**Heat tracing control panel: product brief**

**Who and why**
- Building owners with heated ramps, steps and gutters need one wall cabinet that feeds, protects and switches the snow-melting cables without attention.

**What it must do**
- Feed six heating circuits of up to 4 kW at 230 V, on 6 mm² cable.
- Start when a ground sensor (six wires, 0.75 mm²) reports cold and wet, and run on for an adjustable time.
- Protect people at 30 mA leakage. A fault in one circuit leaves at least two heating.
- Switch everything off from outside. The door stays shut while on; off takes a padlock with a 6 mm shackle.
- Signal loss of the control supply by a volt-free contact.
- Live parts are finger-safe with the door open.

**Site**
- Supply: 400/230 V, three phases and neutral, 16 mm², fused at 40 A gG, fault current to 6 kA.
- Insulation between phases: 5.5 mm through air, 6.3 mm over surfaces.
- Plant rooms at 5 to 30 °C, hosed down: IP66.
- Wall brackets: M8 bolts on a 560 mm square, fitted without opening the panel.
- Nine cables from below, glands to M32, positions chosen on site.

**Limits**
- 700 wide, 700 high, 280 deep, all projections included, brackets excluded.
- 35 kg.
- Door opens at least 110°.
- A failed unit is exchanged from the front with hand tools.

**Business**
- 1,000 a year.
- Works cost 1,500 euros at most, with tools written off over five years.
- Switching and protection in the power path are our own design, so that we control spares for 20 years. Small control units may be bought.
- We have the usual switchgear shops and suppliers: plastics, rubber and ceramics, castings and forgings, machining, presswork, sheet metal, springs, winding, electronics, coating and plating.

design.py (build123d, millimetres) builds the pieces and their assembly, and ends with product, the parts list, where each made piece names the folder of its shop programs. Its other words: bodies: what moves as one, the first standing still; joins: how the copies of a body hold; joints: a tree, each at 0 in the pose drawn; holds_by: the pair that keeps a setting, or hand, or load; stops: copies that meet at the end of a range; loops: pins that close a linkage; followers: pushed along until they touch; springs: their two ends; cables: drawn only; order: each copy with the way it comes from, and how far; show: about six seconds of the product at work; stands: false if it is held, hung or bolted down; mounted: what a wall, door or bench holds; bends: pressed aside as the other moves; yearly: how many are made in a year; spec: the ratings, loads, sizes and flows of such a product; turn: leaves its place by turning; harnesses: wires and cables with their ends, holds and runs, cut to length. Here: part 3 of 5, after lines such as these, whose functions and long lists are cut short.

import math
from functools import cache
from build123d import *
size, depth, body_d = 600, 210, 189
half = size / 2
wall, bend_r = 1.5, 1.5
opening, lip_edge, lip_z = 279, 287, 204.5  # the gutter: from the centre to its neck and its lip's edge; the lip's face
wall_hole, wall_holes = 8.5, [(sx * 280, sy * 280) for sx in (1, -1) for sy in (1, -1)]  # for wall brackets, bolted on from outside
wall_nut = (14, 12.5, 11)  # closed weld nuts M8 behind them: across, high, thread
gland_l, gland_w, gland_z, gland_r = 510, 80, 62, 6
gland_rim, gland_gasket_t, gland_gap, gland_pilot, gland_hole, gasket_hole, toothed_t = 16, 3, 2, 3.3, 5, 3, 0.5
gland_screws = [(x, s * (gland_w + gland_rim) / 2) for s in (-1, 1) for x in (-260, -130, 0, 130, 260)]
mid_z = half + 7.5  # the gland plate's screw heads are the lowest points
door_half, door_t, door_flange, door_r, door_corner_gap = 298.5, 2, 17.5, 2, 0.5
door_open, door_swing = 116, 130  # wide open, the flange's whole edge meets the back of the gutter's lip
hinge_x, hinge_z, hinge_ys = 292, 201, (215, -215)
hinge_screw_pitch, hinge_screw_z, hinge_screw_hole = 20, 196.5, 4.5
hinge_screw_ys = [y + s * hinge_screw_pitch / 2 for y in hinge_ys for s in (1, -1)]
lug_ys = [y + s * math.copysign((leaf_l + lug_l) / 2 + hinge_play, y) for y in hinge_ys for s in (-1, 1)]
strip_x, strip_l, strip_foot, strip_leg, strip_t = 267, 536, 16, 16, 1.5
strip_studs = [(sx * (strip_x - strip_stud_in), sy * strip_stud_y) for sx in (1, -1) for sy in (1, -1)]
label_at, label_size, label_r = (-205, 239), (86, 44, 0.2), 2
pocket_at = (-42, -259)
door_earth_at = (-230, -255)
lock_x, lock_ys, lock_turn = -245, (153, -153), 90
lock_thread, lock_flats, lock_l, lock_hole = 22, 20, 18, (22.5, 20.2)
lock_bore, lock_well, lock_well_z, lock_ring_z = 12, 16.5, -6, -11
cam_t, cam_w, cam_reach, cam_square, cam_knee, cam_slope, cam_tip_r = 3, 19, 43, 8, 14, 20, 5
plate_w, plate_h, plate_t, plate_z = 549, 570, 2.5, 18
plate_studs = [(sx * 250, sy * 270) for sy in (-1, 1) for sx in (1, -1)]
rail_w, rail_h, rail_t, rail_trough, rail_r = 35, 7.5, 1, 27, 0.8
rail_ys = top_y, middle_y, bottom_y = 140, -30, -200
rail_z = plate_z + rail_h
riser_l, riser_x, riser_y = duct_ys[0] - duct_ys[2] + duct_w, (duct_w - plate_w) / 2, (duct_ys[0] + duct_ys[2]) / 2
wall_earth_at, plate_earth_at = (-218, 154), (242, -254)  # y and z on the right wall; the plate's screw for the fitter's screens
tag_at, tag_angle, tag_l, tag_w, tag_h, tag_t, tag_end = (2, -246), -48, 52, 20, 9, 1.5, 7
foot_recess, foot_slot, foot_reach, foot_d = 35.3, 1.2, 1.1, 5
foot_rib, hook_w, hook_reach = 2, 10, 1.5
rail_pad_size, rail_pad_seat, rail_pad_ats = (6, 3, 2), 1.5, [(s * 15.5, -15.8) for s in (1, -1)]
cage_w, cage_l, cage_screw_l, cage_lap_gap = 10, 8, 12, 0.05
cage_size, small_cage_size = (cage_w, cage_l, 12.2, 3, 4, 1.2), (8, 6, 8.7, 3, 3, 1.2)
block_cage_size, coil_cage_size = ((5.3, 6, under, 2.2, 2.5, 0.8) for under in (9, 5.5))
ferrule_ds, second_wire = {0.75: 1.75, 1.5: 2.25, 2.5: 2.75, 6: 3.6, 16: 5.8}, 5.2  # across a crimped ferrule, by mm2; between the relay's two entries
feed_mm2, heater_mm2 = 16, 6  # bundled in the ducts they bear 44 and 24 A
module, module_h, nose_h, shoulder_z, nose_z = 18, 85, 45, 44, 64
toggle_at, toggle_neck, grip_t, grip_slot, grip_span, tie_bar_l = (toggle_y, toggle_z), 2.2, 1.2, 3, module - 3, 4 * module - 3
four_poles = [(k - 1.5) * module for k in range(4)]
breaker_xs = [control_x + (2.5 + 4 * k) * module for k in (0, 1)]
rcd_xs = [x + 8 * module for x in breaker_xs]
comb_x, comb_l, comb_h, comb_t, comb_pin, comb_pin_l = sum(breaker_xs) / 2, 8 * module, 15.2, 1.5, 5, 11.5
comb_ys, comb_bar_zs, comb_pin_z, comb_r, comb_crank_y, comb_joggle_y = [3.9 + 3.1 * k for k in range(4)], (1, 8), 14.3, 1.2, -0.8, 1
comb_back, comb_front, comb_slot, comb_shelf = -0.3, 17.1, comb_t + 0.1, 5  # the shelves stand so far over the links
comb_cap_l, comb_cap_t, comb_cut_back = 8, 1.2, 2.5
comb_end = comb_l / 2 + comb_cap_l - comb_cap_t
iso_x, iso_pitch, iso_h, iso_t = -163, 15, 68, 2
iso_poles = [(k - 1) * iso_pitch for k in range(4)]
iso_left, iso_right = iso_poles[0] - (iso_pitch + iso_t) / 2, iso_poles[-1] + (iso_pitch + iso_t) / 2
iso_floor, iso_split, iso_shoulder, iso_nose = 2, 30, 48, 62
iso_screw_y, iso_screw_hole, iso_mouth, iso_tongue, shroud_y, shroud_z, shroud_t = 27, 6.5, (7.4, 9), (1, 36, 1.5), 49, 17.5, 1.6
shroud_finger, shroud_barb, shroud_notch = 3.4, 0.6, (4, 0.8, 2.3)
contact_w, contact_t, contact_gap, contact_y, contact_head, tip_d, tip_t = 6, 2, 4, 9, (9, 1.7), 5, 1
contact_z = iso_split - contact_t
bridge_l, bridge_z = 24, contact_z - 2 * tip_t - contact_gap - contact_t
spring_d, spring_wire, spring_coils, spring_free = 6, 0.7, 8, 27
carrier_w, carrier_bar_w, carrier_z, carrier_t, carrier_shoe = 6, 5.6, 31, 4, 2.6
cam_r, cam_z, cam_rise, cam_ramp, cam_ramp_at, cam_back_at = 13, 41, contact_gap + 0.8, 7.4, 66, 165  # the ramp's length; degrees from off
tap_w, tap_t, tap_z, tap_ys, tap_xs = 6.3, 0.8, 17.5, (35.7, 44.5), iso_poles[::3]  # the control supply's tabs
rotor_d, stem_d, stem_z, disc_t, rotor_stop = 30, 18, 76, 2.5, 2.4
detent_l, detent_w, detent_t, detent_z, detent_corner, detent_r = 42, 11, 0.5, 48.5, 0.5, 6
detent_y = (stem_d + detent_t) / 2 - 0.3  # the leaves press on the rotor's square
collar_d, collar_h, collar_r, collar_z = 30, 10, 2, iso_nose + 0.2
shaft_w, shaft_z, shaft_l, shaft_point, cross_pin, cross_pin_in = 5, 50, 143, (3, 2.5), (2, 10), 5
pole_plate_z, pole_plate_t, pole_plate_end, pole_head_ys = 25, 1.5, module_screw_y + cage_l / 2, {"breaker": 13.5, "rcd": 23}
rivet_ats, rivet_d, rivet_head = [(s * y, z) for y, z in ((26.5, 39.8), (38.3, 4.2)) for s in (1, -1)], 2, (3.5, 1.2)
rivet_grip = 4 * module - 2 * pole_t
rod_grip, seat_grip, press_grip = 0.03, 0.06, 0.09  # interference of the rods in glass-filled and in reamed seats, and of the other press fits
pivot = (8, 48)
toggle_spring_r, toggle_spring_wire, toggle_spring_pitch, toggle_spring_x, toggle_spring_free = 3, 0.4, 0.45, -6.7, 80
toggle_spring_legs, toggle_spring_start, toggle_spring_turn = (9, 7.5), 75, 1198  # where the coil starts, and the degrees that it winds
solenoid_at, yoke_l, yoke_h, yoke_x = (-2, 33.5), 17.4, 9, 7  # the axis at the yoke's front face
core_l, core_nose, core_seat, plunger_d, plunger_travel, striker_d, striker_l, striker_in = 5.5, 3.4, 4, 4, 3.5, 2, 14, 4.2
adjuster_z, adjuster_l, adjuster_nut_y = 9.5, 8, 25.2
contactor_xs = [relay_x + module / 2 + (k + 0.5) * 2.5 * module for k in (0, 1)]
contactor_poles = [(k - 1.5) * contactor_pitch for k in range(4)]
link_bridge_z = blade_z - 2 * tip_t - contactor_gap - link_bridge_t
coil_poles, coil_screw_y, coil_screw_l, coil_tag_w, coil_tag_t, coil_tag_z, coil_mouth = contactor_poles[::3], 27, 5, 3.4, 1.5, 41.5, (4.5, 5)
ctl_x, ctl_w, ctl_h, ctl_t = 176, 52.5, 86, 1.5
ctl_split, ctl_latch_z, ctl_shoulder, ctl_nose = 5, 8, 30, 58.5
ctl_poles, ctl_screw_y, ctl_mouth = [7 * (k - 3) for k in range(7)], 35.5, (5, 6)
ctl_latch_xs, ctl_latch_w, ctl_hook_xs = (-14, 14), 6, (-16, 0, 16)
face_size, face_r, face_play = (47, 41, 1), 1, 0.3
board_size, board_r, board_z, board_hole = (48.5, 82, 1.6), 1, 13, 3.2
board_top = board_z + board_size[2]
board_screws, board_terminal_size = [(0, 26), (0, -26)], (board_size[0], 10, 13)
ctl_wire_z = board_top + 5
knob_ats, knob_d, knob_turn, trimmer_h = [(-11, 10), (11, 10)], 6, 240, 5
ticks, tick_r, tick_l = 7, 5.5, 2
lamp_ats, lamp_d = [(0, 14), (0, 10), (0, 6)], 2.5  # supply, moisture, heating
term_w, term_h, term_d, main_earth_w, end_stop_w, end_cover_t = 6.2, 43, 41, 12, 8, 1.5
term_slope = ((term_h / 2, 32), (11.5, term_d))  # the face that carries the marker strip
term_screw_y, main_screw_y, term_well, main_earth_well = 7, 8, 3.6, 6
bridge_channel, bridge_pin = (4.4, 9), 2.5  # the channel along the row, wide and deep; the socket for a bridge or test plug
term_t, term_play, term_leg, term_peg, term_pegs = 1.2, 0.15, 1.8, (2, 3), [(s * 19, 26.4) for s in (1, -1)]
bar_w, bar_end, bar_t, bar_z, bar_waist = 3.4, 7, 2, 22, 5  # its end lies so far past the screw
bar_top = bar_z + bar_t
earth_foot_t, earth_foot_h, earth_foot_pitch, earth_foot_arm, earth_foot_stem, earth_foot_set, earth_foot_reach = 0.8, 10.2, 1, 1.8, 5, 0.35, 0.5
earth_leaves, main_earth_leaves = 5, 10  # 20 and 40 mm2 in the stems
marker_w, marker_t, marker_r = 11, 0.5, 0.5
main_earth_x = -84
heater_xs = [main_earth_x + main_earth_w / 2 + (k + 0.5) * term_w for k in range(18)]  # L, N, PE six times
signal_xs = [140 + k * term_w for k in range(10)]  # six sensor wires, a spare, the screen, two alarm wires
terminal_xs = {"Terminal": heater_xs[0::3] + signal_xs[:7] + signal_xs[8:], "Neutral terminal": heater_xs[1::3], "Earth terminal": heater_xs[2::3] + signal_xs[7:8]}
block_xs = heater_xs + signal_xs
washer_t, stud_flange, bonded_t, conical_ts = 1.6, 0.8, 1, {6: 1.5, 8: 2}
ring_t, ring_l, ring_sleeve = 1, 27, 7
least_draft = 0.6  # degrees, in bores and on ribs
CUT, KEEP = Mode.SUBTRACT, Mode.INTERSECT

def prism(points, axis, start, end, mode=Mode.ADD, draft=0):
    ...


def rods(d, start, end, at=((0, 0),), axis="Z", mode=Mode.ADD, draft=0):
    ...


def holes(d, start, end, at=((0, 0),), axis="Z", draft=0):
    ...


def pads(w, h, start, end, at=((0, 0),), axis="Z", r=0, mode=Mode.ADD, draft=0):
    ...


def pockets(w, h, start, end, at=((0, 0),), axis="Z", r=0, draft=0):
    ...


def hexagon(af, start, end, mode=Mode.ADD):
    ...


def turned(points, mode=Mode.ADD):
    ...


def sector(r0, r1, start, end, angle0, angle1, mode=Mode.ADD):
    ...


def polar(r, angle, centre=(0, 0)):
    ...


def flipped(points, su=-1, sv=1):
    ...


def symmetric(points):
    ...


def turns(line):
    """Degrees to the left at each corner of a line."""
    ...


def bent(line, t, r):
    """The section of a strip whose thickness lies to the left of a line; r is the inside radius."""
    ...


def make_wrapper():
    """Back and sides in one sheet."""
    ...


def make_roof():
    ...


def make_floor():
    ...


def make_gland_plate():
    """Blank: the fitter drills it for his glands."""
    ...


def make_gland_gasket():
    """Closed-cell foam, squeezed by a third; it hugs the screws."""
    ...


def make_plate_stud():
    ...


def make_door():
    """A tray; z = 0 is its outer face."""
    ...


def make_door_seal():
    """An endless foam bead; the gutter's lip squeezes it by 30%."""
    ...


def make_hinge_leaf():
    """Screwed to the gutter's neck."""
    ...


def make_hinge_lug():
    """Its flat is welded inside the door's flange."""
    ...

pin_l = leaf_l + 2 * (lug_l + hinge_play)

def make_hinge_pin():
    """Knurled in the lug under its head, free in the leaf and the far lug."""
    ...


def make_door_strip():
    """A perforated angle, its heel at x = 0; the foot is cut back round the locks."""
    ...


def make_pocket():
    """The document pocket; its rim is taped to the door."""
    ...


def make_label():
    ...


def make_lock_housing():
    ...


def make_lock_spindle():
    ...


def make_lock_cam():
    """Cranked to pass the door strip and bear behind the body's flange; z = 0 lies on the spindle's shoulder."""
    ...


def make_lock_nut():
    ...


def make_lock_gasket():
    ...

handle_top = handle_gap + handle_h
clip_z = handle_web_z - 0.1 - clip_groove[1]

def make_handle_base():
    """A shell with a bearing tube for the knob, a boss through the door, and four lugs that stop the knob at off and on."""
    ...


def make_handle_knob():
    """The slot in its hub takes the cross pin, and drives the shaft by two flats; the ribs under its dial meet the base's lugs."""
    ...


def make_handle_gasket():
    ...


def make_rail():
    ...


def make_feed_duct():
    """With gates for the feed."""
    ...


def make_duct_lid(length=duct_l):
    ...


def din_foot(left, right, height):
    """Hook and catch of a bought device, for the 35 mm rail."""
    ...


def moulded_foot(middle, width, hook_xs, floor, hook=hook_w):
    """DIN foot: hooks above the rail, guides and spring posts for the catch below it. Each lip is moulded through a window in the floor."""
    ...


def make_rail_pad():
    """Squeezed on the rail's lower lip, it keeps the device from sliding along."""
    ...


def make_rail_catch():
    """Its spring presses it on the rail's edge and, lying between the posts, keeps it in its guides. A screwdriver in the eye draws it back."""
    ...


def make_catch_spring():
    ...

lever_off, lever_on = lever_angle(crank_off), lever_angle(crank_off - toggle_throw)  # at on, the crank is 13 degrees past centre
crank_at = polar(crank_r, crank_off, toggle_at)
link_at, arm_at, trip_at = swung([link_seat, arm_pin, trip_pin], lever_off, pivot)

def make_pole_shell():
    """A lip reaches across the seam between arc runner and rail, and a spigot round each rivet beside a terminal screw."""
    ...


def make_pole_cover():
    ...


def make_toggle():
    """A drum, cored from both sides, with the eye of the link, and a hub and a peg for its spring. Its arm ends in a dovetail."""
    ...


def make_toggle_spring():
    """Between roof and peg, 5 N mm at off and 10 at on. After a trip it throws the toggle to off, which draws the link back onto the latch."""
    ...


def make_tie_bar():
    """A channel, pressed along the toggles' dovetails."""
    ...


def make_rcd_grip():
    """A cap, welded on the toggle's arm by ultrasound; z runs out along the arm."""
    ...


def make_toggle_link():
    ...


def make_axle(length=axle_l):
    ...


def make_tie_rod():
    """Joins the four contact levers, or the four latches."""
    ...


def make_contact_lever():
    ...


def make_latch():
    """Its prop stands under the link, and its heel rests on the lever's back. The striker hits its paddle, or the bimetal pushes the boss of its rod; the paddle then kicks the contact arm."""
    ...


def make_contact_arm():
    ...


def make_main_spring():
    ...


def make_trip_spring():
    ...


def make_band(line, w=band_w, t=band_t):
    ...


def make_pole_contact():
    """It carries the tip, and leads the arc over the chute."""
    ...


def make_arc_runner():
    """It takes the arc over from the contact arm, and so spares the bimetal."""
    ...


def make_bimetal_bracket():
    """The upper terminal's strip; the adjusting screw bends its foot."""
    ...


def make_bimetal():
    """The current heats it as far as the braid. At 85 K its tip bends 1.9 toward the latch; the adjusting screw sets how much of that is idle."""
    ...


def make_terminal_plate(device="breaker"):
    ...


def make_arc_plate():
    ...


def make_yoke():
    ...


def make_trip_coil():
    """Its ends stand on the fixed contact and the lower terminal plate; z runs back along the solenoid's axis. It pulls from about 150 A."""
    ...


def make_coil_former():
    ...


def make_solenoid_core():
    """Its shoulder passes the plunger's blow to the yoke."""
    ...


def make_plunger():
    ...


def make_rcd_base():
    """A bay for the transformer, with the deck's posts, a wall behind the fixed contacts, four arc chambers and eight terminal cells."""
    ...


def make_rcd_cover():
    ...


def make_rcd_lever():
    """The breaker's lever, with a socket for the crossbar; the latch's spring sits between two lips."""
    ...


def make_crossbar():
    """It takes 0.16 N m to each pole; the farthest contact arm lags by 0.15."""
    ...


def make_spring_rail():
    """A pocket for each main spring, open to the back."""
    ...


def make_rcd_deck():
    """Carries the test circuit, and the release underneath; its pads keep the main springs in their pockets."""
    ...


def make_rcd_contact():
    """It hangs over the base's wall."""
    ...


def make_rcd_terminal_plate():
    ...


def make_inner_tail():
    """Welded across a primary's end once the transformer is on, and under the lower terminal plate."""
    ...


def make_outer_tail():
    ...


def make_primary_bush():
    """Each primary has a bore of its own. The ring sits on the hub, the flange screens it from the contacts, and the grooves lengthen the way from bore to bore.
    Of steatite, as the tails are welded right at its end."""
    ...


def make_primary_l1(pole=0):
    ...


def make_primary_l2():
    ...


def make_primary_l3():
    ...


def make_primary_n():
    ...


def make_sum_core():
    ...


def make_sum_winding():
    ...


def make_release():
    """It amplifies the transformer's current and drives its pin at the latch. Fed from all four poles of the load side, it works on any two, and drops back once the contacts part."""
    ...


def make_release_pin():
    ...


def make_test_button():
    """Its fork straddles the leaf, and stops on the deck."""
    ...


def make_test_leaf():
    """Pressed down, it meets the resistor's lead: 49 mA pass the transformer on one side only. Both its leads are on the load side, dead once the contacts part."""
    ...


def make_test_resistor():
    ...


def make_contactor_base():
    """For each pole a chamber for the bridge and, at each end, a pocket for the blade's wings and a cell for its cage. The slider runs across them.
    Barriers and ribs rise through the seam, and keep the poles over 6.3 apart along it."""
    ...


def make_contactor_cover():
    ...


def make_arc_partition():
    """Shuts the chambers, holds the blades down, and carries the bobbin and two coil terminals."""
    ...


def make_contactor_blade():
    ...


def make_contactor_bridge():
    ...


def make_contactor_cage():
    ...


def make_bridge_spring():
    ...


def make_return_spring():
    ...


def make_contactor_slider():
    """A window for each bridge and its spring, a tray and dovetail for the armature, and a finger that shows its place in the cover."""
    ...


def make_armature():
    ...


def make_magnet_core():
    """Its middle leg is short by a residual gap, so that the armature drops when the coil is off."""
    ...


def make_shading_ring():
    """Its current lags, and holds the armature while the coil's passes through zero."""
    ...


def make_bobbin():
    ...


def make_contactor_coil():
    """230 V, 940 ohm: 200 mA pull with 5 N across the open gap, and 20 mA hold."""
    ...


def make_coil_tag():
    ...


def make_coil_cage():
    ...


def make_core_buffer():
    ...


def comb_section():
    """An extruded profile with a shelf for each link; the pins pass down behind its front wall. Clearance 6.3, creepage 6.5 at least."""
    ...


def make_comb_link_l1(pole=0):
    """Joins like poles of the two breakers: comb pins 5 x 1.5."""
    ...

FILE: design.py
def make_comb_link_n():
    return make_comb_link_l1(3)


def make_comb_insulator():
    with BuildPart() as part:
        prism(comb_section(), "X", -comb_end, comb_end)
    return part.part


def make_comb_cap():
    """Pressed over an end of the insulator. Its ribs enter the slots, and keep the links off the end."""
    t, h, w, middle = comb_cap_t, comb_h - comb_cap_t, comb_front - comb_back, [((comb_h + comb_cap_t) / 2, 0)]
    floor = comb_cap_l - t
    with BuildPart() as part:
        pads(h + 2 * t, w + 2 * t, 0, comb_cap_l, middle, "X", r=t + 0.5, draft=least_draft)
        pockets(h, w, 0, floor, middle, "X", r=0.5, draft=least_draft)
        pads(comb_t - 0.1, w - 3, floor, floor - comb_cut_back + 0.1, [(y, 0) for y in comb_ys], "X", draft=least_draft)
    return part.part


# Isolator; the origin lies on its shaft

iso_w, iso_mid = iso_right - iso_left, (iso_left + iso_right) / 2
iso_screws = [(x, s * iso_screw_y) for s in (1, -1) for x in iso_poles]
iso_roof, iso_well_z, disc_z = iso_nose - iso_t, iso_split + cage_screw_l + 3.3, cam_z + cam_rise
chamber_w, chamber_l, cage_room = iso_pitch - iso_t, bridge_l + 0.8, cage_l + 0.6
contact_end, carrier_l = iso_h / 2 - 1.2, iso_w - 2 * iso_t - 0.6
shroud_notches = [(iso_poles[0] + (k - 0.5) * iso_pitch, s * iso_h / 2) for k in (0, 3, 4) for s in (1, -1)]
set_screw_z, set_screw_hole, shroud_root = collar_z + collar_h / 2, 4.2, nose_h / 2 + 0.2


def make_isolator_base():
    """Four poles, each with a chamber for its bridge and, at each end, a seat for a fixed contact and a pocket for its cage."""
    t, top, draft = iso_t, iso_split, least_draft
    near, far = chamber_l / 2 + t, iso_screw_y - cage_room / 2 - t
    with BuildPart() as part:
        pads(iso_w, iso_h, top, 0, [(iso_mid, 0)], r=1, draft=draft)
        pockets(chamber_w, chamber_l, top, iso_floor, [(x, 0) for x in iso_poles], r=1, draft=draft)
        pockets(chamber_w, far - near, top, iso_floor, [(x, s * (far + near) / 2) for x in iso_poles for s in (1, -1)], r=1, draft=draft)
        pockets(chamber_w, cage_room, top, iso_floor, iso_screws, r=1, draft=draft)
        pads(2.6, t, iso_floor, top, [(x + s * (cage_w / 2 + 1.3), y) for x, y in iso_screws for s in (1, -1)], draft=draft)  # the cages' guides
        for spigot in ((spring_d - 2 * spring_wire - 0.4, 1.5), (1.5, spring_d - 2 * spring_wire - 0.4)):
            pads(*spigot, iso_floor, bridge_z - 4, [(x, 0) for x in iso_poles], draft=draft)
        pockets(contact_w + 0.2, 2 * contact_end, top, contact_z, [(x, 0) for x in iso_poles])
        pockets(contact_head[0] + 0.2, 2.2, top, contact_z, [(x, s * (contact_end - 1)) for x in iso_poles for s in (1, -1)])
        pockets(iso_mouth[0], 4 * t, top, top - iso_mouth[1], [(x, s * iso_h / 2) for x in iso_poles for s in (1, -1)], draft=draft)
        pads(*iso_tongue[:2], top, top + iso_tongue[2], [(iso_mid + s * (iso_w / 2 - t + iso_tongue[0] / 2), 0) for s in (1, -1)])
        moulded_foot(iso_mid, iso_w - 2 * t, iso_poles, iso_floor)
    return part.part


def make_isolator_cover():
    t, foot, draft = iso_t, iso_split, least_draft
    nose = 2 * iso_screw_y - cage_room
    with BuildPart() as part:
        pads(iso_w, nose, foot, iso_nose, [(iso_mid, 0)], draft=draft)
        fillet(part.edges().group_by(Axis.Z)[-1].filter_by(Axis.X), 1.5)
        pads(iso_w, iso_h, foot, iso_shoulder, [(iso_mid, 0)], r=1, draft=draft)
        pockets(iso_w - 2 * t, nose - 2 * t, foot, iso_roof, [(iso_mid, 0)], r=1, draft=draft)
        pockets(chamber_w, cage_room, foot, iso_shoulder - t, iso_screws, r=1, draft=draft)
        rods(iso_screw_hole + 3, iso_shoulder - t, iso_well_z, iso_screws, draft=1)  # the screws' heads are captive under these
        holes(iso_screw_hole, iso_shoulder, iso_well_z, iso_screws, draft=draft)
        holes(stem_d + 0.1, iso_roof, iso_nose)
        pads(3.6, t, iso_roof, foot + iso_tongue[2], [(iso_mid + sx * (iso_w / 2 - 3.2), sy * (carrier_w + t) / 2) for sx in (1, -1) for sy in (1, -1)], draft=draft)  # the carrier's guides
        pads(3.2, 7, iso_roof, detent_z, [(sx * detent_l / 2, sy * 8) for sx in (1, -1) for sy in (1, -1)], draft=draft)  # seats of the detent leaves
        pads(t, nose - t, iso_roof, detent_z, [(detent_l / 2 + 1.2, 0)], draft=draft)
        pockets(detent_l + 0.5, 2.6, detent_z, iso_roof, [(0, s * (detent_y + detent_t / 2 - 1.25)) for s in (1, -1)], draft=draft)
        pads(rotor_stop, 6, iso_roof, disc_z, [(0, s * (rotor_d / 2 + 3.4)) for s in (1, -1)], draft=draft)  # the rotor's stops
        pockets(iso_w - 2 * (t - iso_tongue[0]) + 0.1, iso_tongue[1] + 0.1, foot, foot + iso_tongue[2], [(iso_mid, 0)])
        pockets(shroud_notch[0], 2 * shroud_notch[1], foot, foot + shroud_notch[2], shroud_notches)
        pockets(0.5, nose, iso_nose - 0.4, iso_nose, [(iso_poles[-1] - iso_pitch / 2, 0)])  # seam to the neutral pole
    return part.part


def make_rotor_moulding():
    """A face cam, a lug between the stops, a square for the detent leaves, a socket for the shaft.
    The cam keeps the contacts wide open to 53 degrees, past the detent's dead centre. On its steep ramp the contact springs throw it on to on, with 0.2 to 0.3 N m."""
    r, top = rotor_d / 2, disc_z + disc_t
    stop = rotor_stop / 2 - (iso_roof - top) * math.tan(math.radians(least_draft))
    with BuildPart() as part:
        rods(rotor_d, disc_z, cam_z, draft=1)
        holes(2 * cam_r - 3, cam_z, disc_z, draft=1)
        with PolarLocations(0, 2, cam_ramp_at):
            prism([(-cam_ramp / 2, cam_z), (cam_ramp / 2, disc_z), (r, disc_z), (r, cam_z)], "X", 2, r + 1, CUT)
        with PolarLocations(0, 2, cam_back_at):
            prism([(-cam_ramp, cam_z), (-cam_ramp, disc_z), (-1, disc_z), (0, cam_z)], "X", 2, r + 1, CUT)
        pads(r + 3, r + 3, disc_z, top, [(-stop - (r + 3) / 2,) * 2])
        rods(rotor_d + 6, cam_z, top, mode=KEEP)
        rods(rotor_d, disc_z, top)
        pads(stem_d + 0.2, stem_d + 0.2, top, iso_roof - 0.1, r=detent_r, draft=least_draft)
        rods(stem_d - 0.15, iso_roof - 0.1, stem_z, draft=least_draft)
        chamfer(part.edges().sort_by(Axis.Z)[-1], 0.4)
        pockets(shaft_w + 0.5, shaft_w + 0.5, stem_z, shaft_z, draft=0.5)
        for start, end in ((disc_z, iso_roof), (stem_z, iso_nose)):
            pockets(6.4, 2.6, start, end, [(0, s * 5.6) for s in (1, -1)], r=1, draft=least_draft)
            pockets(2.6, 6.4, start, end, [(s * 5.6, 0) for s in (1, -1)], r=1, draft=least_draft)
        holes(2.6, disc_z, iso_roof - iso_t, [(sx * 5.6, sy * 5.6) for sx in (1, -1) for sy in (1, -1)], draft=least_draft)
        holes(shaft_w, disc_z, shaft_z - 2, draft=1)
    return part.part


def make_isolator_rotor():
    with BuildPart() as part:
        add(make_rotor_moulding())
        holes(set_screw_hole, -stem_d / 2, 0, [(0, set_screw_z)], "Y")
    return part.part


def make_contact_carrier():
    """A bar with a fork on each bridge, two noses under the cam, and a tall shoe in each guide."""
    with BuildPart() as part:
        rods(4, carrier_z, cam_z, [(s * cam_r, 0) for s in (1, -1)], draft=1)
        fillet(part.edges().group_by(Axis.Z)[-1], 1.4)
        pads(carrier_l - carrier_shoe, carrier_bar_w, carrier_z, carrier_z + carrier_t, [(iso_mid, 0)], draft=1)
        pads(carrier_shoe, carrier_w, carrier_z, cam_z - 0.5, [(iso_mid + s * (carrier_l - carrier_shoe) / 2, 0) for s in (1, -1)], r=0.5, draft=least_draft)
        pads(contact_w + 3.4, 2.6, carrier_z, bridge_z + 0.1, [(x, 0) for x in iso_poles], draft=1)
        pockets(contact_w + 0.3, 3, bridge_z, bridge_z + contact_t, [(x, 0) for x in iso_poles])
    return part.part


def bridge_outline():
    return symmetric([(contact_w / 2, -bridge_l / 2, 1), (contact_w / 2, bridge_l / 2, 1)])


def contact_outline():
    """Its head rests on both sides of the wire's mouth."""
    w, head, neck = contact_w / 2, contact_head[0] / 2, contact_end - contact_head[1]
    return symmetric([(w, contact_y - tip_d / 2 - 0.5, 1), (w, neck, 0.3), (head, neck, 0.6), (head, contact_end, 0.6)])


def make_contact_bridge():
    with BuildPart() as part:
        prism(bridge_outline(), "Z", 0, contact_t)
    return part.part


def make_fixed_contact():
    with BuildPart() as part:
        prism(contact_outline(), "Z", 0, contact_t)
    return part.part


tap_top = contact_z - ferrule_ds[feed_mm2]
tap_line = [(tap_ys[1], tap_z), (tap_ys[0], tap_z), (tap_ys[0], tap_top), (iso_screw_y - cage_l / 2, tap_top)]


def make_tap_tab():
    """Clamped flat behind the feed's ferrule: a tab 6.3 x 0.8 to IEC 61210 for the control supply's insulated receptacle."""
    return make_band(tap_line, tap_w, tap_t)


def make_contact_tip():
    with BuildPart() as part:
        rods(tip_d, 0, tip_t)
    return part.part


def cage_line(size):
    """The outside of a cage's strip, from its inner lap round to the outer one."""
    w, _, under, over, _, t = size
    lap = over - t - cage_lap_gap
    return [(w / 2 - 1.5 * t, lap), (-w / 2, lap), (-w / 2, -under), (w / 2, -under), (w / 2, over), (-w / 2, over)]


def cage_lift(size, strip, mm2):
    """How far a cage is drawn up to clamp a wire under a strip so thick. An empty one is left open."""
    _, _, under, _, _, t = size
    return under - t - strip - ferrule_ds[mm2] if mm2 else 0


def make_terminal_cage(size=cage_size):
    """Folded round a contact strip, whose top is z = 0; its ends are lapped and tapped together. The screw bears on the strip and draws the wire up under it."""
    _, length, _, over, thread, t = size
    with BuildPart() as part:
        prism(bent(cage_line(size), t, t / 2), "Y", -length / 2, length / 2)
        holes(thread, 0, over)
    return part.part


def make_contact_spring():
    return make_washer(spring_d - 2 * spring_wire, spring_d, bridge_z - iso_floor)


def make_detent_leaf():
    with BuildPart() as part:
        pads(detent_l, detent_w, -detent_t / 2, detent_t / 2, [(0, detent_w / 2)], "Y", r=detent_corner)
    return part.part


def shroud_pegs(poles):
    return [((k - (poles - 1) / 2) * iso_pitch, iso_screw_y) for k in range(poles)]


def shroud_walls(poles):
    return [(k / poles - 0.5) * (poles * iso_pitch - 0.2 - shroud_t) for k in range(poles + 1)]


shroud_barb_z = iso_split + 1.6


def make_shroud(poles=3):
    """A hood over the wires. Its hollow pegs sit in the screw wells, and a finger at each side snaps under the cover; a screwdriver frees it."""
    t, root, pegs, walls, face, tip = shroud_t, shroud_root, shroud_pegs(poles), shroud_walls(poles), iso_h / 2, iso_split + 0.2
    with BuildPart() as part:
        pads(2 * walls[-1] + t, shroud_y - root, iso_shoulder, iso_shoulder + t, [(0, (shroud_y + root) / 2)], draft=1)
        for x in walls:
            start = face + (shroud_finger + 3) * (x in walls[::poles])
            pads(t, shroud_y - start, iso_shoulder, shroud_z, [(x, (shroud_y + start) / 2)], draft=0.5)
        pads(t, shroud_finger, iso_shoulder, tip, [(x, face + shroud_finger / 2) for x in walls[::poles]], draft=0.5)
        for x in walls[::poles]:
            prism([(face + 0.3, tip), (face - shroud_barb, shroud_barb_z), (face - shroud_barb, shroud_barb_z + 0.5), (face + 0.3, shroud_barb_z + 0.5)], "X", x - 0.6, x + 0.6)
        rods(iso_screw_hole - 0.1, iso_shoulder, iso_well_z, pegs, draft=least_draft)
        holes(4.1, iso_well_z, iso_shoulder + t, pegs, draft=least_draft)
    return part.part


def make_neutral_shroud():
    return make_shroud(1)


def make_shaft_collar():
    with BuildPart() as part:
        turned([(stem_d / 2, 0), (collar_d / 2, 0), (collar_d / 2, collar_h, collar_r), (stem_d / 2, collar_h)])
        holes(4, -collar_d / 2, 0, [(0, collar_h / 2)], "Y")  # M4
    return part.part


def make_shaft():
    r, length = shaft_point[0] / 2, shaft_point[1]
    with BuildPart() as part:
        pads(shaft_w, shaft_w, 0, shaft_l)
        turned([(r, shaft_l), (r + length, shaft_l - length), (r + length, shaft_l)], CUT)
        holes(cross_pin[0], -shaft_w, shaft_w, [(0, shaft_l - cross_pin_in)], "X")
    return part.part


# Controller

face_z = ctl_nose - face_size[2]
ctl_roof = face_z - ctl_t
ctl_windows = [(ctl_mouth, [(x, ctl_wire_z) for x in ctl_poles]), ((ctl_latch_w + 0.4, 3), [(x, ctl_latch_z + 1.45) for x in ctl_latch_xs])]  # wires, latches


def latch_reliefs():
    """Notches in the base's rim, through which the mould reaches under its barbs."""
    with BuildPart() as part:
        pads(ctl_latch_w + 0.6, 4, 0, ctl_latch_z, [(x, s * (ctl_h / 2 - ctl_t + 1.7)) for x in ctl_latch_xs for s in (1, -1)], draft=1)
    return part.part


def make_controller_base():
    t, lip, top = ctl_t, ctl_h / 2 - ctl_t, board_z - 1
    with BuildPart() as part:
        pads(ctl_w, ctl_h, ctl_split, 0, draft=1)
        pads(ctl_w - 2 * t - 0.2, 2 * lip - 0.2, ctl_split, top, r=0.5, draft=least_draft)
        pockets(ctl_w - 4 * t, ctl_h - 4 * t, top, t, r=1, draft=least_draft)
        add(latch_reliefs(), mode=CUT)
        barb = [(lip - 0.3, ctl_latch_z), (lip + 0.5, ctl_latch_z), (lip + 0.5, ctl_latch_z + 0.5), (lip - 0.3, ctl_latch_z + 2.8)]
        for x in ctl_latch_xs:
            for s in (1, -1):
                prism(flipped(barb, s), "X", x - ctl_latch_w / 2, x + ctl_latch_w / 2)
        pads(4, 1.2, t, board_z, [(sx * (ctl_w / 2 - 4.5), sy * 30) for sx in (1, -1) for sy in (1, -1)], draft=least_draft)  # rests for the board's corners
        rods(6.2, t, board_z, board_screws, draft=least_draft)
        holes(2.4, board_z, t + 1, board_screws, draft=least_draft)
        moulded_foot(0, ctl_w - 2 * t, ctl_hook_xs, t)
    return part.part


def controller_body(inset, top):
    """The cover's outside, or what lies so far inside it."""
    with BuildPart() as part:
        for height, end in ((ctl_h, ctl_shoulder - inset), (nose_h + 0.5, top)):
            pads(ctl_w - 2 * inset, height - 2 * inset, ctl_split, end, draft=1)
            fillet(part.edges().group_by(Axis.Z)[-1].filter_by(Axis.X), 0.5 if inset else 1.2)
    return part.part


def make_controller_cover():
    with BuildPart() as part:
        add(controller_body(0, ctl_nose))
        add(controller_body(ctl_t, ctl_roof), mode=CUT)
        pockets(face_size[0] + face_play, face_size[1] + face_play, ctl_nose, face_z, r=face_r)
        holes(knob_d + 0.3, ctl_roof, face_z, knob_ats)
        holes(lamp_d, ctl_roof, face_z, lamp_ats)
        holes(4, board_top, ctl_shoulder, [(x, s * ctl_screw_y) for x in ctl_poles for s in (1, -1)])
        for window, at in ctl_windows:
            pockets(*window, -ctl_h / 2, ctl_h / 2, at, "Y")
    return part.part


def make_controller_face():
    """With the scales for temperature and after-run."""
    t = face_size[2]
    with BuildPart() as part:
        pads(*face_size[:2], 0, t, r=face_r)
        holes(knob_d + 2 * face_play, 0, t, knob_ats)
        holes(lamp_d + face_play, 0, t, lamp_ats)
        with BuildSketch(Plane.XY.offset(t)):
            with Locations(*knob_ats):
                with PolarLocations(tick_r, ticks, 90 - knob_turn / 2, knob_turn, endpoint=True):
                    Rectangle(tick_l, 0.3)
        extrude(amount=-0.3, mode=CUT)
    return part.part


def make_controller_board():
    with BuildPart() as part:
        pads(*board_size[:2], 0, board_size[2], r=board_r)
        holes(board_hole, 0, board_size[2], board_screws)
    return part.part


def make_board_terminal():
    """Seven screw terminals, their mouths toward +y."""
    length, w, h = board_terminal_size
    with BuildPart() as part:
        pads(length, w, 0, h)
        pockets(4.5, 5, -3, w / 2, [(x, ctl_wire_z - board_top) for x in ctl_poles], "Y")
        holes(4, h - 2.5, h, [(x, 0) for x in ctl_poles])
        pockets(3.4, 0.8, h - 3.5, h, [(x, 0) for x in ctl_poles])
    return part.part


def make_trimmer():
    with BuildPart() as part:
        pads(10, 10, 0, trimmer_h, r=2)
        holes(6.1, 0.5, trimmer_h)
    return part.part


def make_trimmer_rotor():
    with BuildPart() as part:
        rods(6, 0.5, trimmer_h)
        pockets(3, 2, 1, trimmer_h)
    return part.part


knob_blade_z, lamp_z = 1.5, board_top + 2.5


def make_setting_knob():
    """A slotted spindle whose blade is pressed into the trimmer's rotor; z = 0 is the board's top."""
    top, collar = ctl_nose + 1.5 - board_top, ctl_roof - 0.3 - board_top
    with BuildPart() as part:
        turned([(0, trimmer_h), (1.9, trimmer_h), (1.9, collar - 2), (knob_d / 2 + 1, collar - 1.2), (knob_d / 2 + 1, collar - 0.1),
                (knob_d / 2, collar), (knob_d / 2, top, 0.5), (0, top)])
        pads(3.06, 2.06, knob_blade_z, trimmer_h)
        pockets(1, knob_d, top - 1.5, top)
        for s in (1, -1):
            pockets(2.2, 3, s * (knob_d / 2 + 1), s * 0.6, [(0, collar - 0.2)], "Y", r=0.5, draft=1)
    return part.part


def make_light_guide():
    """A rod from each lamp on the board, pressed into the cover."""
    (x, first), (_, last) = lamp_ats[0], lamp_ats[-1]
    with BuildPart() as part:
        rods(lamp_d + 0.09, lamp_z, ctl_nose, lamp_ats)
        pads(1.5, first - last, ctl_roof - 3, ctl_roof, [(x, (first + last) / 2)])
    return part.part


# Terminals: a copper bar with a lift cage at each end, in a housing that its left neighbour closes

term_outline = symmetric([(term_h / 2, 0), *term_slope])
block_mid, main_earth_mid = ((size[0] + 0.1 - w) / 2 for size, w in ((block_cage_size, term_w), (cage_size, main_earth_w)))


def bay_top(cage):
    """The roof of the hollow between the rail and the cages' cells."""
    return bar_top - cage[2] - term_play - term_t


def terminal_housing(w, cage, well, head_h, screw_y=term_screw_y):
    """Cells for the cages and the screws' captive heads, wire funnels, and a shaft and channel for a plug-in bridge. Gives the x of the open side and of the floor."""
    (cage_wide, length, *_), (edge, low), (top, high), t, draft = cage, *term_slope, term_t, least_draft
    side, floor, cell = -w / 2, cage_wide + 0.1 - w / 2, length + 2 * term_play
    near, far, deep, roof, funnel = screw_y - cell / 2, screw_y + cell / 2, bay_top(cage) + t, bar_top + cage_screw_l + head_h + term_play, bar_z + 1.1
    rise = (high - low) / (edge - top)
    prism(term_outline, "X", side, w / 2, draft=draft)
    for s in (1, -1):
        prism(flipped([(near, deep, 0.3), (edge + t, deep), (edge + t, funnel), (far, funnel), (far, roof, 0.3), (near, roof, 0.3)], s), "X", side, floor, CUT, draft)
        shoulder = [(far + t, bar_top + t, 0.5), (edge - t, bar_top + t, 0.5), (edge - t, low - t / 2, 0.5), (far + t, low - t / 2 + rise * (edge - far - 2 * t), 0.8)]
        prism(flipped(shoulder, s), "X", side, floor, CUT, draft)
    rods(term_peg[0] + 2, floor, side, term_pegs, "X", draft=draft)
    holes(term_peg[0], side, floor, term_pegs, "X", draft=least_draft)
    pockets(2 * (near - t), term_d, side, floor, [(0, term_d / 2 + bay_top(cage) - t)], "X", draft=draft)
    pockets(2 * (screw_y + bar_end + term_play), bar_t + 0.1, side, floor, [(0, bar_z + bar_t / 2)], "X", draft=0.5)
    holes(well, roof - t, term_d, [((side + floor) / 2, s * screw_y) for s in (1, -1)])
    pockets(bridge_channel[0], 2 * bridge_channel[1], -side, floor, [(0, term_d)], "X", draft=draft)
    return side, floor


def make_terminal():
    """Feed-through, to 6 mm2. DIN foot: a fixed hook above the rail, and below it a springy leg with a lug for a screwdriver."""
    edge, lip, tip, end, t, draft = foot_recess / 2, rail_w / 2, rail_w / 2 - foot_reach, term_h / 2, term_t, least_draft
    hook, bay = [(tip, -foot_slot), (tip, -foot_slot - 0.8), (edge, 1 - foot_d)], bay_top(block_cage_size)
    with BuildPart() as part:
        side, floor = terminal_housing(term_w, block_cage_size, term_well, 2.1)
        prism([(t - tip, t, 0.5), (end - t, t, 0.5), (end - t, bay, 0.5), (t - tip, bay, 0.5)], "X", side, floor, CUT, draft)
        prism([(-tip, -t), (-tip, bay, 0.4), (-end - t, bay), (-end - t, -t)], "X", -side, side, CUT, draft)
        prism([(edge, t / 2), (edge, -foot_slot), *hook, (edge + foot_rib, 1 - foot_d, 0.5), (edge + foot_rib, t / 2)], "X", side, -side, draft=draft)
        leg = [(lip, bay + t / 2), (lip, -foot_slot), *hook, (end, 1 - foot_d), (end, 1 + t - foot_d), (lip + term_leg, 1 + t - foot_d, 0.5), (lip + term_leg, bay + t / 2)]
        prism(flipped(leg), "X", side, -side, draft=draft)
    return part.part


def make_earth_terminal(w=term_w, cage=block_cage_size, well=term_well, head_h=2.1, screw_y=term_screw_y):
    """Its bay is open to the rail, for the metal feet."""
    with BuildPart() as part:
        side, floor = terminal_housing(w, cage, well, head_h, screw_y)
        pockets(term_h - 1.6, 2 * bay_top(cage), side, floor, axis="X", r=0.5, draft=least_draft)
    return part.part


def make_main_earth_terminal():
    """For the supply's 16 mm2."""
    return make_earth_terminal(main_earth_w, cage_size, main_earth_well, 3.1, main_screw_y)


bar_size, main_bar_size = (bar_w, block_cage_size[0] - 0.1, term_screw_y), (contact_w, cage_w - 0.1, main_screw_y)


def bar_outline(size=bar_size):
    w, wide, screw_y = size
    side = [(wide / 2, bar_waist / 2, 0.4), (w / 2, bar_waist / 2, 0.4), (w / 2, screw_y + bar_end, 0.6)]
    return symmetric(flipped(side, 1, -1)[::-1] + side)


def make_current_bar():
    """Its ends rest in the funnels' roofs, short of the ferrules' collars. Its wide middle takes a bridge's pin or the earth feet."""
    with BuildPart() as part:
        prism(bar_outline(), "Z", 0, bar_t)
        holes(bridge_pin, 0, bar_t)
    return part.part


def make_main_earth_bar():
    with BuildPart() as part:
        prism(bar_outline(main_bar_size), "Z", 0, bar_t)
    return part.part


def make_block_cage():
    return make_terminal_cage(block_cage_size)


def earth_foot_outline():
    """It snaps over the rail, and a notch in each leg bites on both corners of a lip. The legs are drawn free, closer than they sit."""
    stem, arm, lip, flank = earth_foot_stem / 2, earth_foot_arm, rail_w / 2, math.tan(math.radians(30))
    bite = lip - earth_foot_set
    tip, gape = bite - earth_foot_reach, earth_foot_reach * flank
    return symmetric([(stem, bar_z), (stem, earth_foot_h, 0.5), (lip + arm, earth_foot_h, 3), (lip + arm, 1 - foot_d, 0.8), (lip + 0.4, 1 - foot_d, 0.5), (tip, -rail_t - gape),
                      (bite + rail_t / 2 / flank, -rail_t / 2, 0.4), (tip, gape), (lip, arm, 1), (lip, earth_foot_h - arm, 1)])


def make_earth_foot():
    with BuildPart() as part:
        prism(earth_foot_outline(), "X", -earth_foot_t / 2, earth_foot_t / 2)
    return part.part


def make_end_cover():
    """Closes the first terminal of a row; its pegs are pressed in."""
    with BuildPart() as part:
        prism(term_outline, "X", 0, -end_cover_t, draft=1)
        rods(term_peg[0] + press_grip, 0, term_peg[1], term_pegs, "X", draft=least_draft)
    return part.part


def make_end_stop():
    w = end_stop_w / 2
    with BuildPart() as part:
        prism(symmetric([(term_h / 2, 0), (term_h / 2, 20), (16, 29, 2)]), "X", -w, w)
        din_foot(-w, w, term_h)
        holes(4.5, 23, 29)
    return part.part


def marker_size(terminals):
    return len(terminals) * term_w - 0.6, marker_w, marker_t


def make_marker_strip(terminals=heater_xs):
    with BuildPart() as part:
        pads(*marker_size(terminals)[:2], 0, marker_t, r=marker_r)
    return part.part


def make_signal_marker_strip():
    return make_marker_strip(signal_xs)


# Standard parts

def make_washer(bore, outside, t):
    with BuildPart() as part:
        rods(outside, 0, t)
        holes(bore, 0, t)
    return part.part


def make_nut(d, af, h):
    with BuildPart() as part:
        hexagon(af, 0, h)
        turned([(d / 2, 0), (af * 0.48, 0), (af * 0.6, af * 0.07), (af * 0.6, h - af * 0.07), (af * 0.48, h), (d / 2, h)], KEEP)
    return part.part


def make_screw(d, length, head_d, head_h, point=0.5):
    """A pan head with a cross recess."""
    with BuildPart() as part:
        turned([(0, -length), (max(d / 2 - point, 0.4), -length), (d / 2, point - length), (d / 2, 0), (head_d / 2, 0), (head_d / 2, head_h, head_h * 0.6), (0, head_h)])
        pockets(d, d / 5, head_h / 3, head_h)
        pockets(d / 5, d, head_h / 3, head_h)
    return part.part


def make_bolt(d, length, af, head_h):
    with BuildPart() as part:
        hexagon(af, 0, head_h)
        rods(d, -length, 0)
    return part.part


def make_set_screw(d, length, key):
    with BuildPart() as part:
        rods(d, -length, 0)
        hexagon(key, -key, 0, CUT)
    return part.part


def make_dowel(d, length):
    with BuildPart() as part:
        rods(d, 0, length)
    return part.part


def make_rivet():
    r, (d, h) = rivet_d / 2, rivet_head
    with BuildPart() as part:
        turned([(0, h), (d / 2, h, h - 0.1), (d / 2, 0), (r, 0), (r, -rivet_grip), (d / 2, -rivet_grip), (d / 2, -rivet_grip - h, h - 0.1), (0, -rivet_grip - h)])
    return part.part


def make_weld_stud(length):
    with BuildPart() as part:
        rods(7.8, 0, stud_flange)
        rods(6, 0, length)
        chamfer(part.edges().sort_by(Axis.Z)[-1], 0.6)
    return part.part


def make_wall_nut():
    d, h, thread = wall_nut
    with BuildPart() as part:
        turned([(4, 0), (d / 2, 0), (d / 2, h, 1.5), (0, h), (0, thread), (4, thread)])
    return part.part


def make_o_ring(bore, cord):
    with BuildPart() as part:
        Torus((bore + cord) / 2, cord / 2)
    return part.part


def make_ring_lug(hole, outside):
    """An insulated crimp lug; the wire leaves along x."""
    with BuildPart() as part:
        rods(outside, 0, ring_t)
        pads(14, 5, 0, ring_t, [(7, 0)])
        rods(ring_sleeve - 0.4, 11, ring_l, [(0, ring_sleeve / 2)], "X")
        holes(4.9, 16, ring_l, [(0, ring_sleeve / 2)], "X")
        holes(hole, 0, ring_t)
    return part.part


def make_circlip():
    with BuildPart() as part:
        sector(7.6, 9.8, 0, 1, 15, 345)
    return part.part


def make_blanking_plug(hole):
    r = hole / 2
    with BuildPart() as part:
        turned([(0, -4), (r - 0.45, -4), (r + 0.35, -wall), (r, -wall), (r, 0), (r + 1.75, 0), (r + 1.75, 1.5, 1), (0, 1.5)])
    return part.part


# Places

panel = Pos(0, 0, mid_z) * Rot(90, 0, 0)
underside = Pos(0, -gland_z, mid_z - half) * Rot(180, 0, 0)
door = panel * Pos(hinge_x, 0, hinge_z) * Rot(0, door_open, 0) * Pos(-hinge_x, 0, depth - hinge_z)

inside = door * Pos(0, 0, -door_t) * Rot(0, 180, 0)
locks = [door * Pos(lock_x, y) for y in lock_ys]
handle = door * Pos(iso_x, middle_y)
plate = panel * Pos(0, 0, plate_z)
riser = plate * Pos(riser_x, riser_y) * Rot(0, 0, 90)
top_rail, middle_rail, bottom_rail = (panel * Pos(0, y, rail_z) for y in rail_ys)
comb = top_rail * Pos(comb_x, module_h / 2)
isolator = middle_rail * Pos(iso_x, 0)
controller = middle_rail * Pos(ctl_x, 0)
wall_earth = panel * Pos(half - wall, *wall_earth_at) * Rot(0, -90, 0)
door_earth = inside * Pos(*door_earth_at)
over, about = Rot(180, 0, 0), Rot(0, 0, 180)
both_ways, downward = (Rot(0, 0, 0), about), Rot(90, 0, 0)
breakers, rcds = ([top_rail * Pos(x, 0) for x in xs] for xs in (breaker_xs, rcd_xs))
breaker_poles, rcd_poles = ([unit * Pos(x, 0) for unit in units for x in four_poles] for units in (breakers, rcds))
switches, poles, mechanisms = breakers + rcds, breaker_poles + rcd_poles, breaker_poles + rcd_poles[::4]
on_lever, on_crank = Pos(0, *pivot) * Rot(lever_off, 0, 0), Pos(0, *crank_at) * Rot(turns([crank_at, link_at])[0][0], 0, 0)
solenoids = [pole * Pos(0, *solenoid_at) * downward for pole in breaker_poles]
on_hub = Pos(toggle_spring_x, *toggle_at) * Plane((0, 0, 0), x_dir=(0, *polar(1, toggle_spring_start)), z_dir=(-1, 0, 0)).location
plunger_at = core_l + plunger_travel
wired_lift, comb_lift = cage_lift(cage_size, pole_plate_t, heater_mm2), cage_lift(cage_size, pole_plate_t + comb_t, feed_mm2)
cage_lifts = [comb_lift] * 4 + [comb_lift + ferrule_ds[feed_mm2]] * 4 + [wired_lift] * 8  # the upper cages hold feed and comb, the comb alone, or a wire
taps = [isolator * Pos(x, 0) for x in tap_xs]
contactors = [middle_rail * Pos(x, 0) for x in contactor_xs]
bridges = [unit * Pos(x, 0, link_bridge_z) for unit in contactors for x in contactor_poles]
blades = [unit * Pos(x, 0) * turn for unit in contactors for turn in both_ways for x in contactor_poles]
coil_terminals = [unit * Pos(x, coil_screw_y) for unit in contactors for x in coil_poles]
catches = [isolator * Pos(iso_mid, 0), controller, *contactors, *breaker_poles[1::4], *rcds]
rail_pads = [foot * Pos(x, y, rail_pad_seat - rail_pad_size[2]) for foot in catches[:4] + rcds for x, y in rail_pad_ats]
bars, main_bar = {x: bottom_rail * Pos(x + block_mid, 0) for x in block_xs}, bottom_rail * Pos(main_earth_x + main_earth_mid, 0)
earth_feet = [bar * Pos((k - (leaves - 1) / 2) * earth_foot_pitch, 0) for bar, leaves in (*[(bars[x], earth_leaves) for x in terminal_xs["Earth terminal"]], (main_bar, main_earth_leaves))
              for k in range(leaves)]
(slope_y0, slope_z0), (slope_y1, slope_z1) = term_slope
marker = Pos(0, (slope_y0 + slope_y1) / 2, (slope_z0 + slope_z1) / 2) * Rot(-math.degrees(math.atan2(slope_z1 - slope_z0, slope_y0 - slope_y1)), 0, 0)
earth_seat = stud_flange + washer_t
earth_lugs = [wall_earth * Pos(0, 0, earth_seat) * Rot(0, 0, 155), wall_earth * Pos(0, 0, earth_seat + ring_t) * Rot(0, 0, 90),
              door_earth * Pos(0, 0, earth_seat) * Rot(0, 0, 95)]
earth_tops = [stud * Pos(0, 0, earth_seat + lugs * ring_t) for stud, lugs in ((wall_earth, 2), (door_earth, 1))]
plate_lug = plate * Pos(*plate_studs[0], washer_t) * Rot(0, 0, 58)
tag_lug = plate * Pos(*tag_at) * Rot(0, 0, -30)

if __name__ == "__main__":
    plate_stud, hinge_leaf, hinge_lug, hinge_pin, strip = make_plate_stud(), make_hinge_leaf(), make_hinge_lug(), make_hinge_pin(), make_door_strip()
    plug, weld_nut = make_blanking_plug(hinge_screw_hole), make_wall_nut()
    lock_housing, lock_spindle, lock_cam, lock_nut, lock_gasket = make_lock_housing(), make_lock_spindle(), make_lock_cam(), make_lock_nut(), make_lock_gasket()
    rail, feed_duct, duct_lid = make_rail(), make_feed_duct(), make_duct_lid()
    pole_shell, pole_cover, toggle, toggle_link, tie_bar, rcd_grip = make_pole_shell(), make_pole_cover(), make_toggle(), make_toggle_link(), make_tie_bar(), make_rcd_grip()
    axle, tie_rod, lever, latch, arm, main_spring = make_axle(), make_tie_rod(), make_contact_lever(), make_latch(), make_contact_arm(), make_main_spring()
    pole_contact, arc_runner, arc_plate, bracket, bimetal = make_pole_contact(), make_arc_runner(), make_arc_plate(), make_bimetal_bracket(), make_bimetal()
    terminal_plate, yoke, trip_coil, former, solenoid_core = make_terminal_plate(), make_yoke(), make_trip_coil(), make_coil_former(), make_solenoid_core()
    plunger, striker, trip_spring, rivet, comb_cap = make_plunger(), make_dowel(striker_d, striker_l), make_trip_spring(), make_rivet(), make_comb_cap()
    rcd_base, rcd_cover, rcd_deck, rcd_contact, rcd_plate = make_rcd_base(), make_rcd_cover(), make_rcd_deck(), make_rcd_contact(), make_rcd_terminal_plate()
    primary_l1, primary_l2, primary_l3, primary_n = make_primary_l1(), make_primary_l2(), make_primary_l3(), make_primary_n()
    rcd_lever, crossbar, spring_rail, primary_bush, toggle_spring = make_rcd_lever(), make_crossbar(), make_spring_rail(), make_primary_bush(), make_toggle_spring()
    ring_core, sum_winding, release, tappet = make_sum_core(), make_sum_winding(), make_release(), make_release_pin()
    inner_tail, outer_tail, test_button, test_leaf, test_resistor = make_inner_tail(), make_outer_tail(), make_test_button(), make_test_leaf(), make_test_resistor()
    contactor_base, contactor_cover, partition, slider = make_contactor_base(), make_contactor_cover(), make_arc_partition(), make_contactor_slider()
    blade, link_bridge, small_cage, bridge_spring, return_spring = make_contactor_blade(), make_contactor_bridge(), make_contactor_cage(), make_bridge_spring(), make_return_spring()
    armature, magnet_core, shading_ring, bobbin, coil = make_armature(), make_magnet_core(), make_shading_ring(), make_bobbin(), make_contactor_coil()
    coil_tag, coil_cage, buffer, shroud, neutral_shroud = make_coil_tag(), make_coil_cage(), make_core_buffer(), make_shroud(), make_neutral_shroud()
    terminal, earth_terminal, current_bar, block_cage, earth_foot = make_terminal(), make_earth_terminal(), make_current_bar(), make_block_cage(), make_earth_foot()
    end_cover, end_stop, rail_pad, tap_tab = make_end_cover(), make_end_stop(), make_rail_pad(), make_tap_tab()
    block_screw, coil_screw = (make_screw(2.5, length, 5, 2.1, 0.3) for length in (cage_screw_l, coil_screw_l))
    m3x12, m4x12, leaf_screw = make_screw(3, 12, 5.6, 2.4), make_screw(4, 12, 8, 3.1), make_screw(2.2, 4.5, 4.2, 1.8, 1.7)
    adjuster, m3_nut = make_set_screw(3, adjuster_l, 1.5), make_nut(3, 5.5, 2.4)
    bridge, fixed_contact, tip, cage = make_contact_bridge(), make_fixed_contact(), make_contact_tip(), make_terminal_cage()
    spring, detent_leaf, rail_catch, catch_spring = make_contact_spring(), make_detent_leaf(), make_rail_catch(), make_catch_spring()
    board_terminal, trimmer, trimmer_rotor, setting_knob = make_board_terminal(), make_trimmer(), make_trimmer_rotor(), make_setting_knob()
    m4x8, m5x8, cam_bolt = make_screw(4, 8, 8, 3.1), make_screw(5, 8, 9.5, 3.7), make_bolt(5, 10, 8, 3.5)
    gland_screw, handle_screw, board_screw = make_screw(4.2, 9.5, 8, 3.5, 3.3), make_screw(4.2, 13, 8, 3.5, 3.3), make_screw(2.9, 9.5, 5.5, 2.4, 2.3)
    m6_nut, m8_nut, m6_washer, m8_washer = make_nut(6, 10, 5.2), make_nut(8, 13, 6.8), make_washer(6.4, 12, washer_t), make_washer(8.4, 16, washer_t)
    cam_washer, handle_washer, lock_ring = make_washer(5.3, 12, 1), make_washer(4.3, 12, 1), make_o_ring(9, 1.5)
    toothed_washer, bonded_seal, conical_washer = make_washer(4.3, 8, toothed_t), make_washer(4.5, 7, bonded_t), make_washer(6.4, 14, conical_ts[6])
    strip_stud, earth_stud, earth_lug = make_weld_stud(12), make_weld_stud(16), make_ring_lug(6.4, 12)

    assembly = Compound(children=[
        panel * make_wrapper(),  # Wrapper-1
        panel * make_roof(),  # Roof-1
        panel * make_floor(),  # Floor-1
        *[panel * Pos(x, y, wall) * plate_stud for x, y in plate_studs],  # Plate stud
        underside * Pos(0, 0, (gland_gap - gland_gasket_t) / 2) * make_gland_gasket(),  # Gland gasket-1
        underside * Pos(0, 0, gland_gap) * make_gland_plate(),  # Gland plate-1
        *[underside * Pos(x, y, gland_gap + wall) * toothed_washer for x, y in gland_screws],  # Gland washer
        *[underside * Pos(x, y, gland_gap + wall + toothed_t) * gland_screw for x, y in gland_screws],  # Gland screw
        *[panel * Pos(hinge_x, y, hinge_z) * hinge_leaf for y in hinge_ys],  # Hinge leaf
        *[panel * Pos(opening, y, hinge_screw_z) * Rot(0, -90, 0) * bonded_seal for y in hinge_screw_ys],  # Hinge washer
        *[panel * Pos(opening - bonded_t, y, hinge_screw_z) * Rot(0, -90, 0) * m4x8 for y in hinge_screw_ys],  # Hinge screw
        *[panel * Pos(-opening, y, hinge_screw_z) * Rot(0, 90, 0) * plug for y in hinge_screw_ys],  # Blanking plug
        *[panel * Pos(x, y, wall) * weld_nut for x, y in wall_holes],  # Wall nut
        *[place * earth_stud for place in (wall_earth, door_earth)],  # Earth stud
        *[place * Pos(0, 0, stud_flange) * m6_washer for place in (wall_earth, door_earth)],  # Earth washer
        *[place * earth_lug for place in earth_lugs],  # Earth lug
        *[place * conical_washer for place in earth_tops],  # Earth lock washer
        *[place * Pos(0, 0, conical_ts[6]) * m6_nut for place in earth_tops],  # Earth nut

        door * make_door(),  # Door-1
        inside * make_door_seal(),  # Door seal-1
        *[door * Pos(hinge_x, y, hinge_z - depth) * hinge_lug for y in lug_ys],  # Hinge lug
        *[door * Pos(hinge_x, y, hinge_z - depth) * Rot(math.copysign(90, y), 0, 0) * Pos(0, 0, pin_l / 2) * hinge_pin for y in hinge_ys],  # Hinge pin
        *[inside * turn * Pos(strip_x, 0) * strip for turn in both_ways],  # Door strip
        *[inside * Pos(x, y) * strip_stud for x, y in strip_studs],  # Strip stud
        *[inside * Pos(x, y, strip_t) * m6_washer for x, y in strip_studs],  # Strip washer
        *[inside * Pos(x, y, strip_t + washer_t) * m6_nut for x, y in strip_studs],  # Strip nut
        inside * Pos(*pocket_at) * make_pocket(),  # Document pocket-1
        inside * Pos(*label_at) * make_label(),  # Label-1
        *[lock * lock_gasket for lock in locks],  # Lock gasket
        *[lock * lock_housing for lock in locks],  # Lock housing
        *[lock * Pos(0, 0, -door_t) * over * Rot(0, 0, 30) * lock_nut for lock in locks],  # Lock nut
        *[lock * lock_spindle for lock in locks],  # Lock spindle
        *[lock * Pos(0, 0, lock_ring_z) * lock_ring for lock in locks],  # Lock O-ring
        *[lock * Pos(0, 0, -lock_l) * lock_cam for lock in locks],  # Lock cam
        *[lock * Pos(0, 0, -lock_l - cam_t) * over * cam_washer for lock in locks],  # Cam washer
        *[lock * Pos(0, 0, -lock_l - cam_t - 1) * over * cam_bolt for lock in locks],  # Cam bolt
        handle * make_handle_gasket(),  # Handle gasket-1
        handle * make_handle_base(),  # Handle base-1
        handle * make_handle_knob(),  # Handle knob-1
        handle * Pos(0, 0, handle_top - 1.2) * make_o_ring(15.5, 1.5),  # Handle O-ring-1
        handle * Pos(0, 0, clip_z + 0.1) * make_circlip(),  # Handle circlip-1
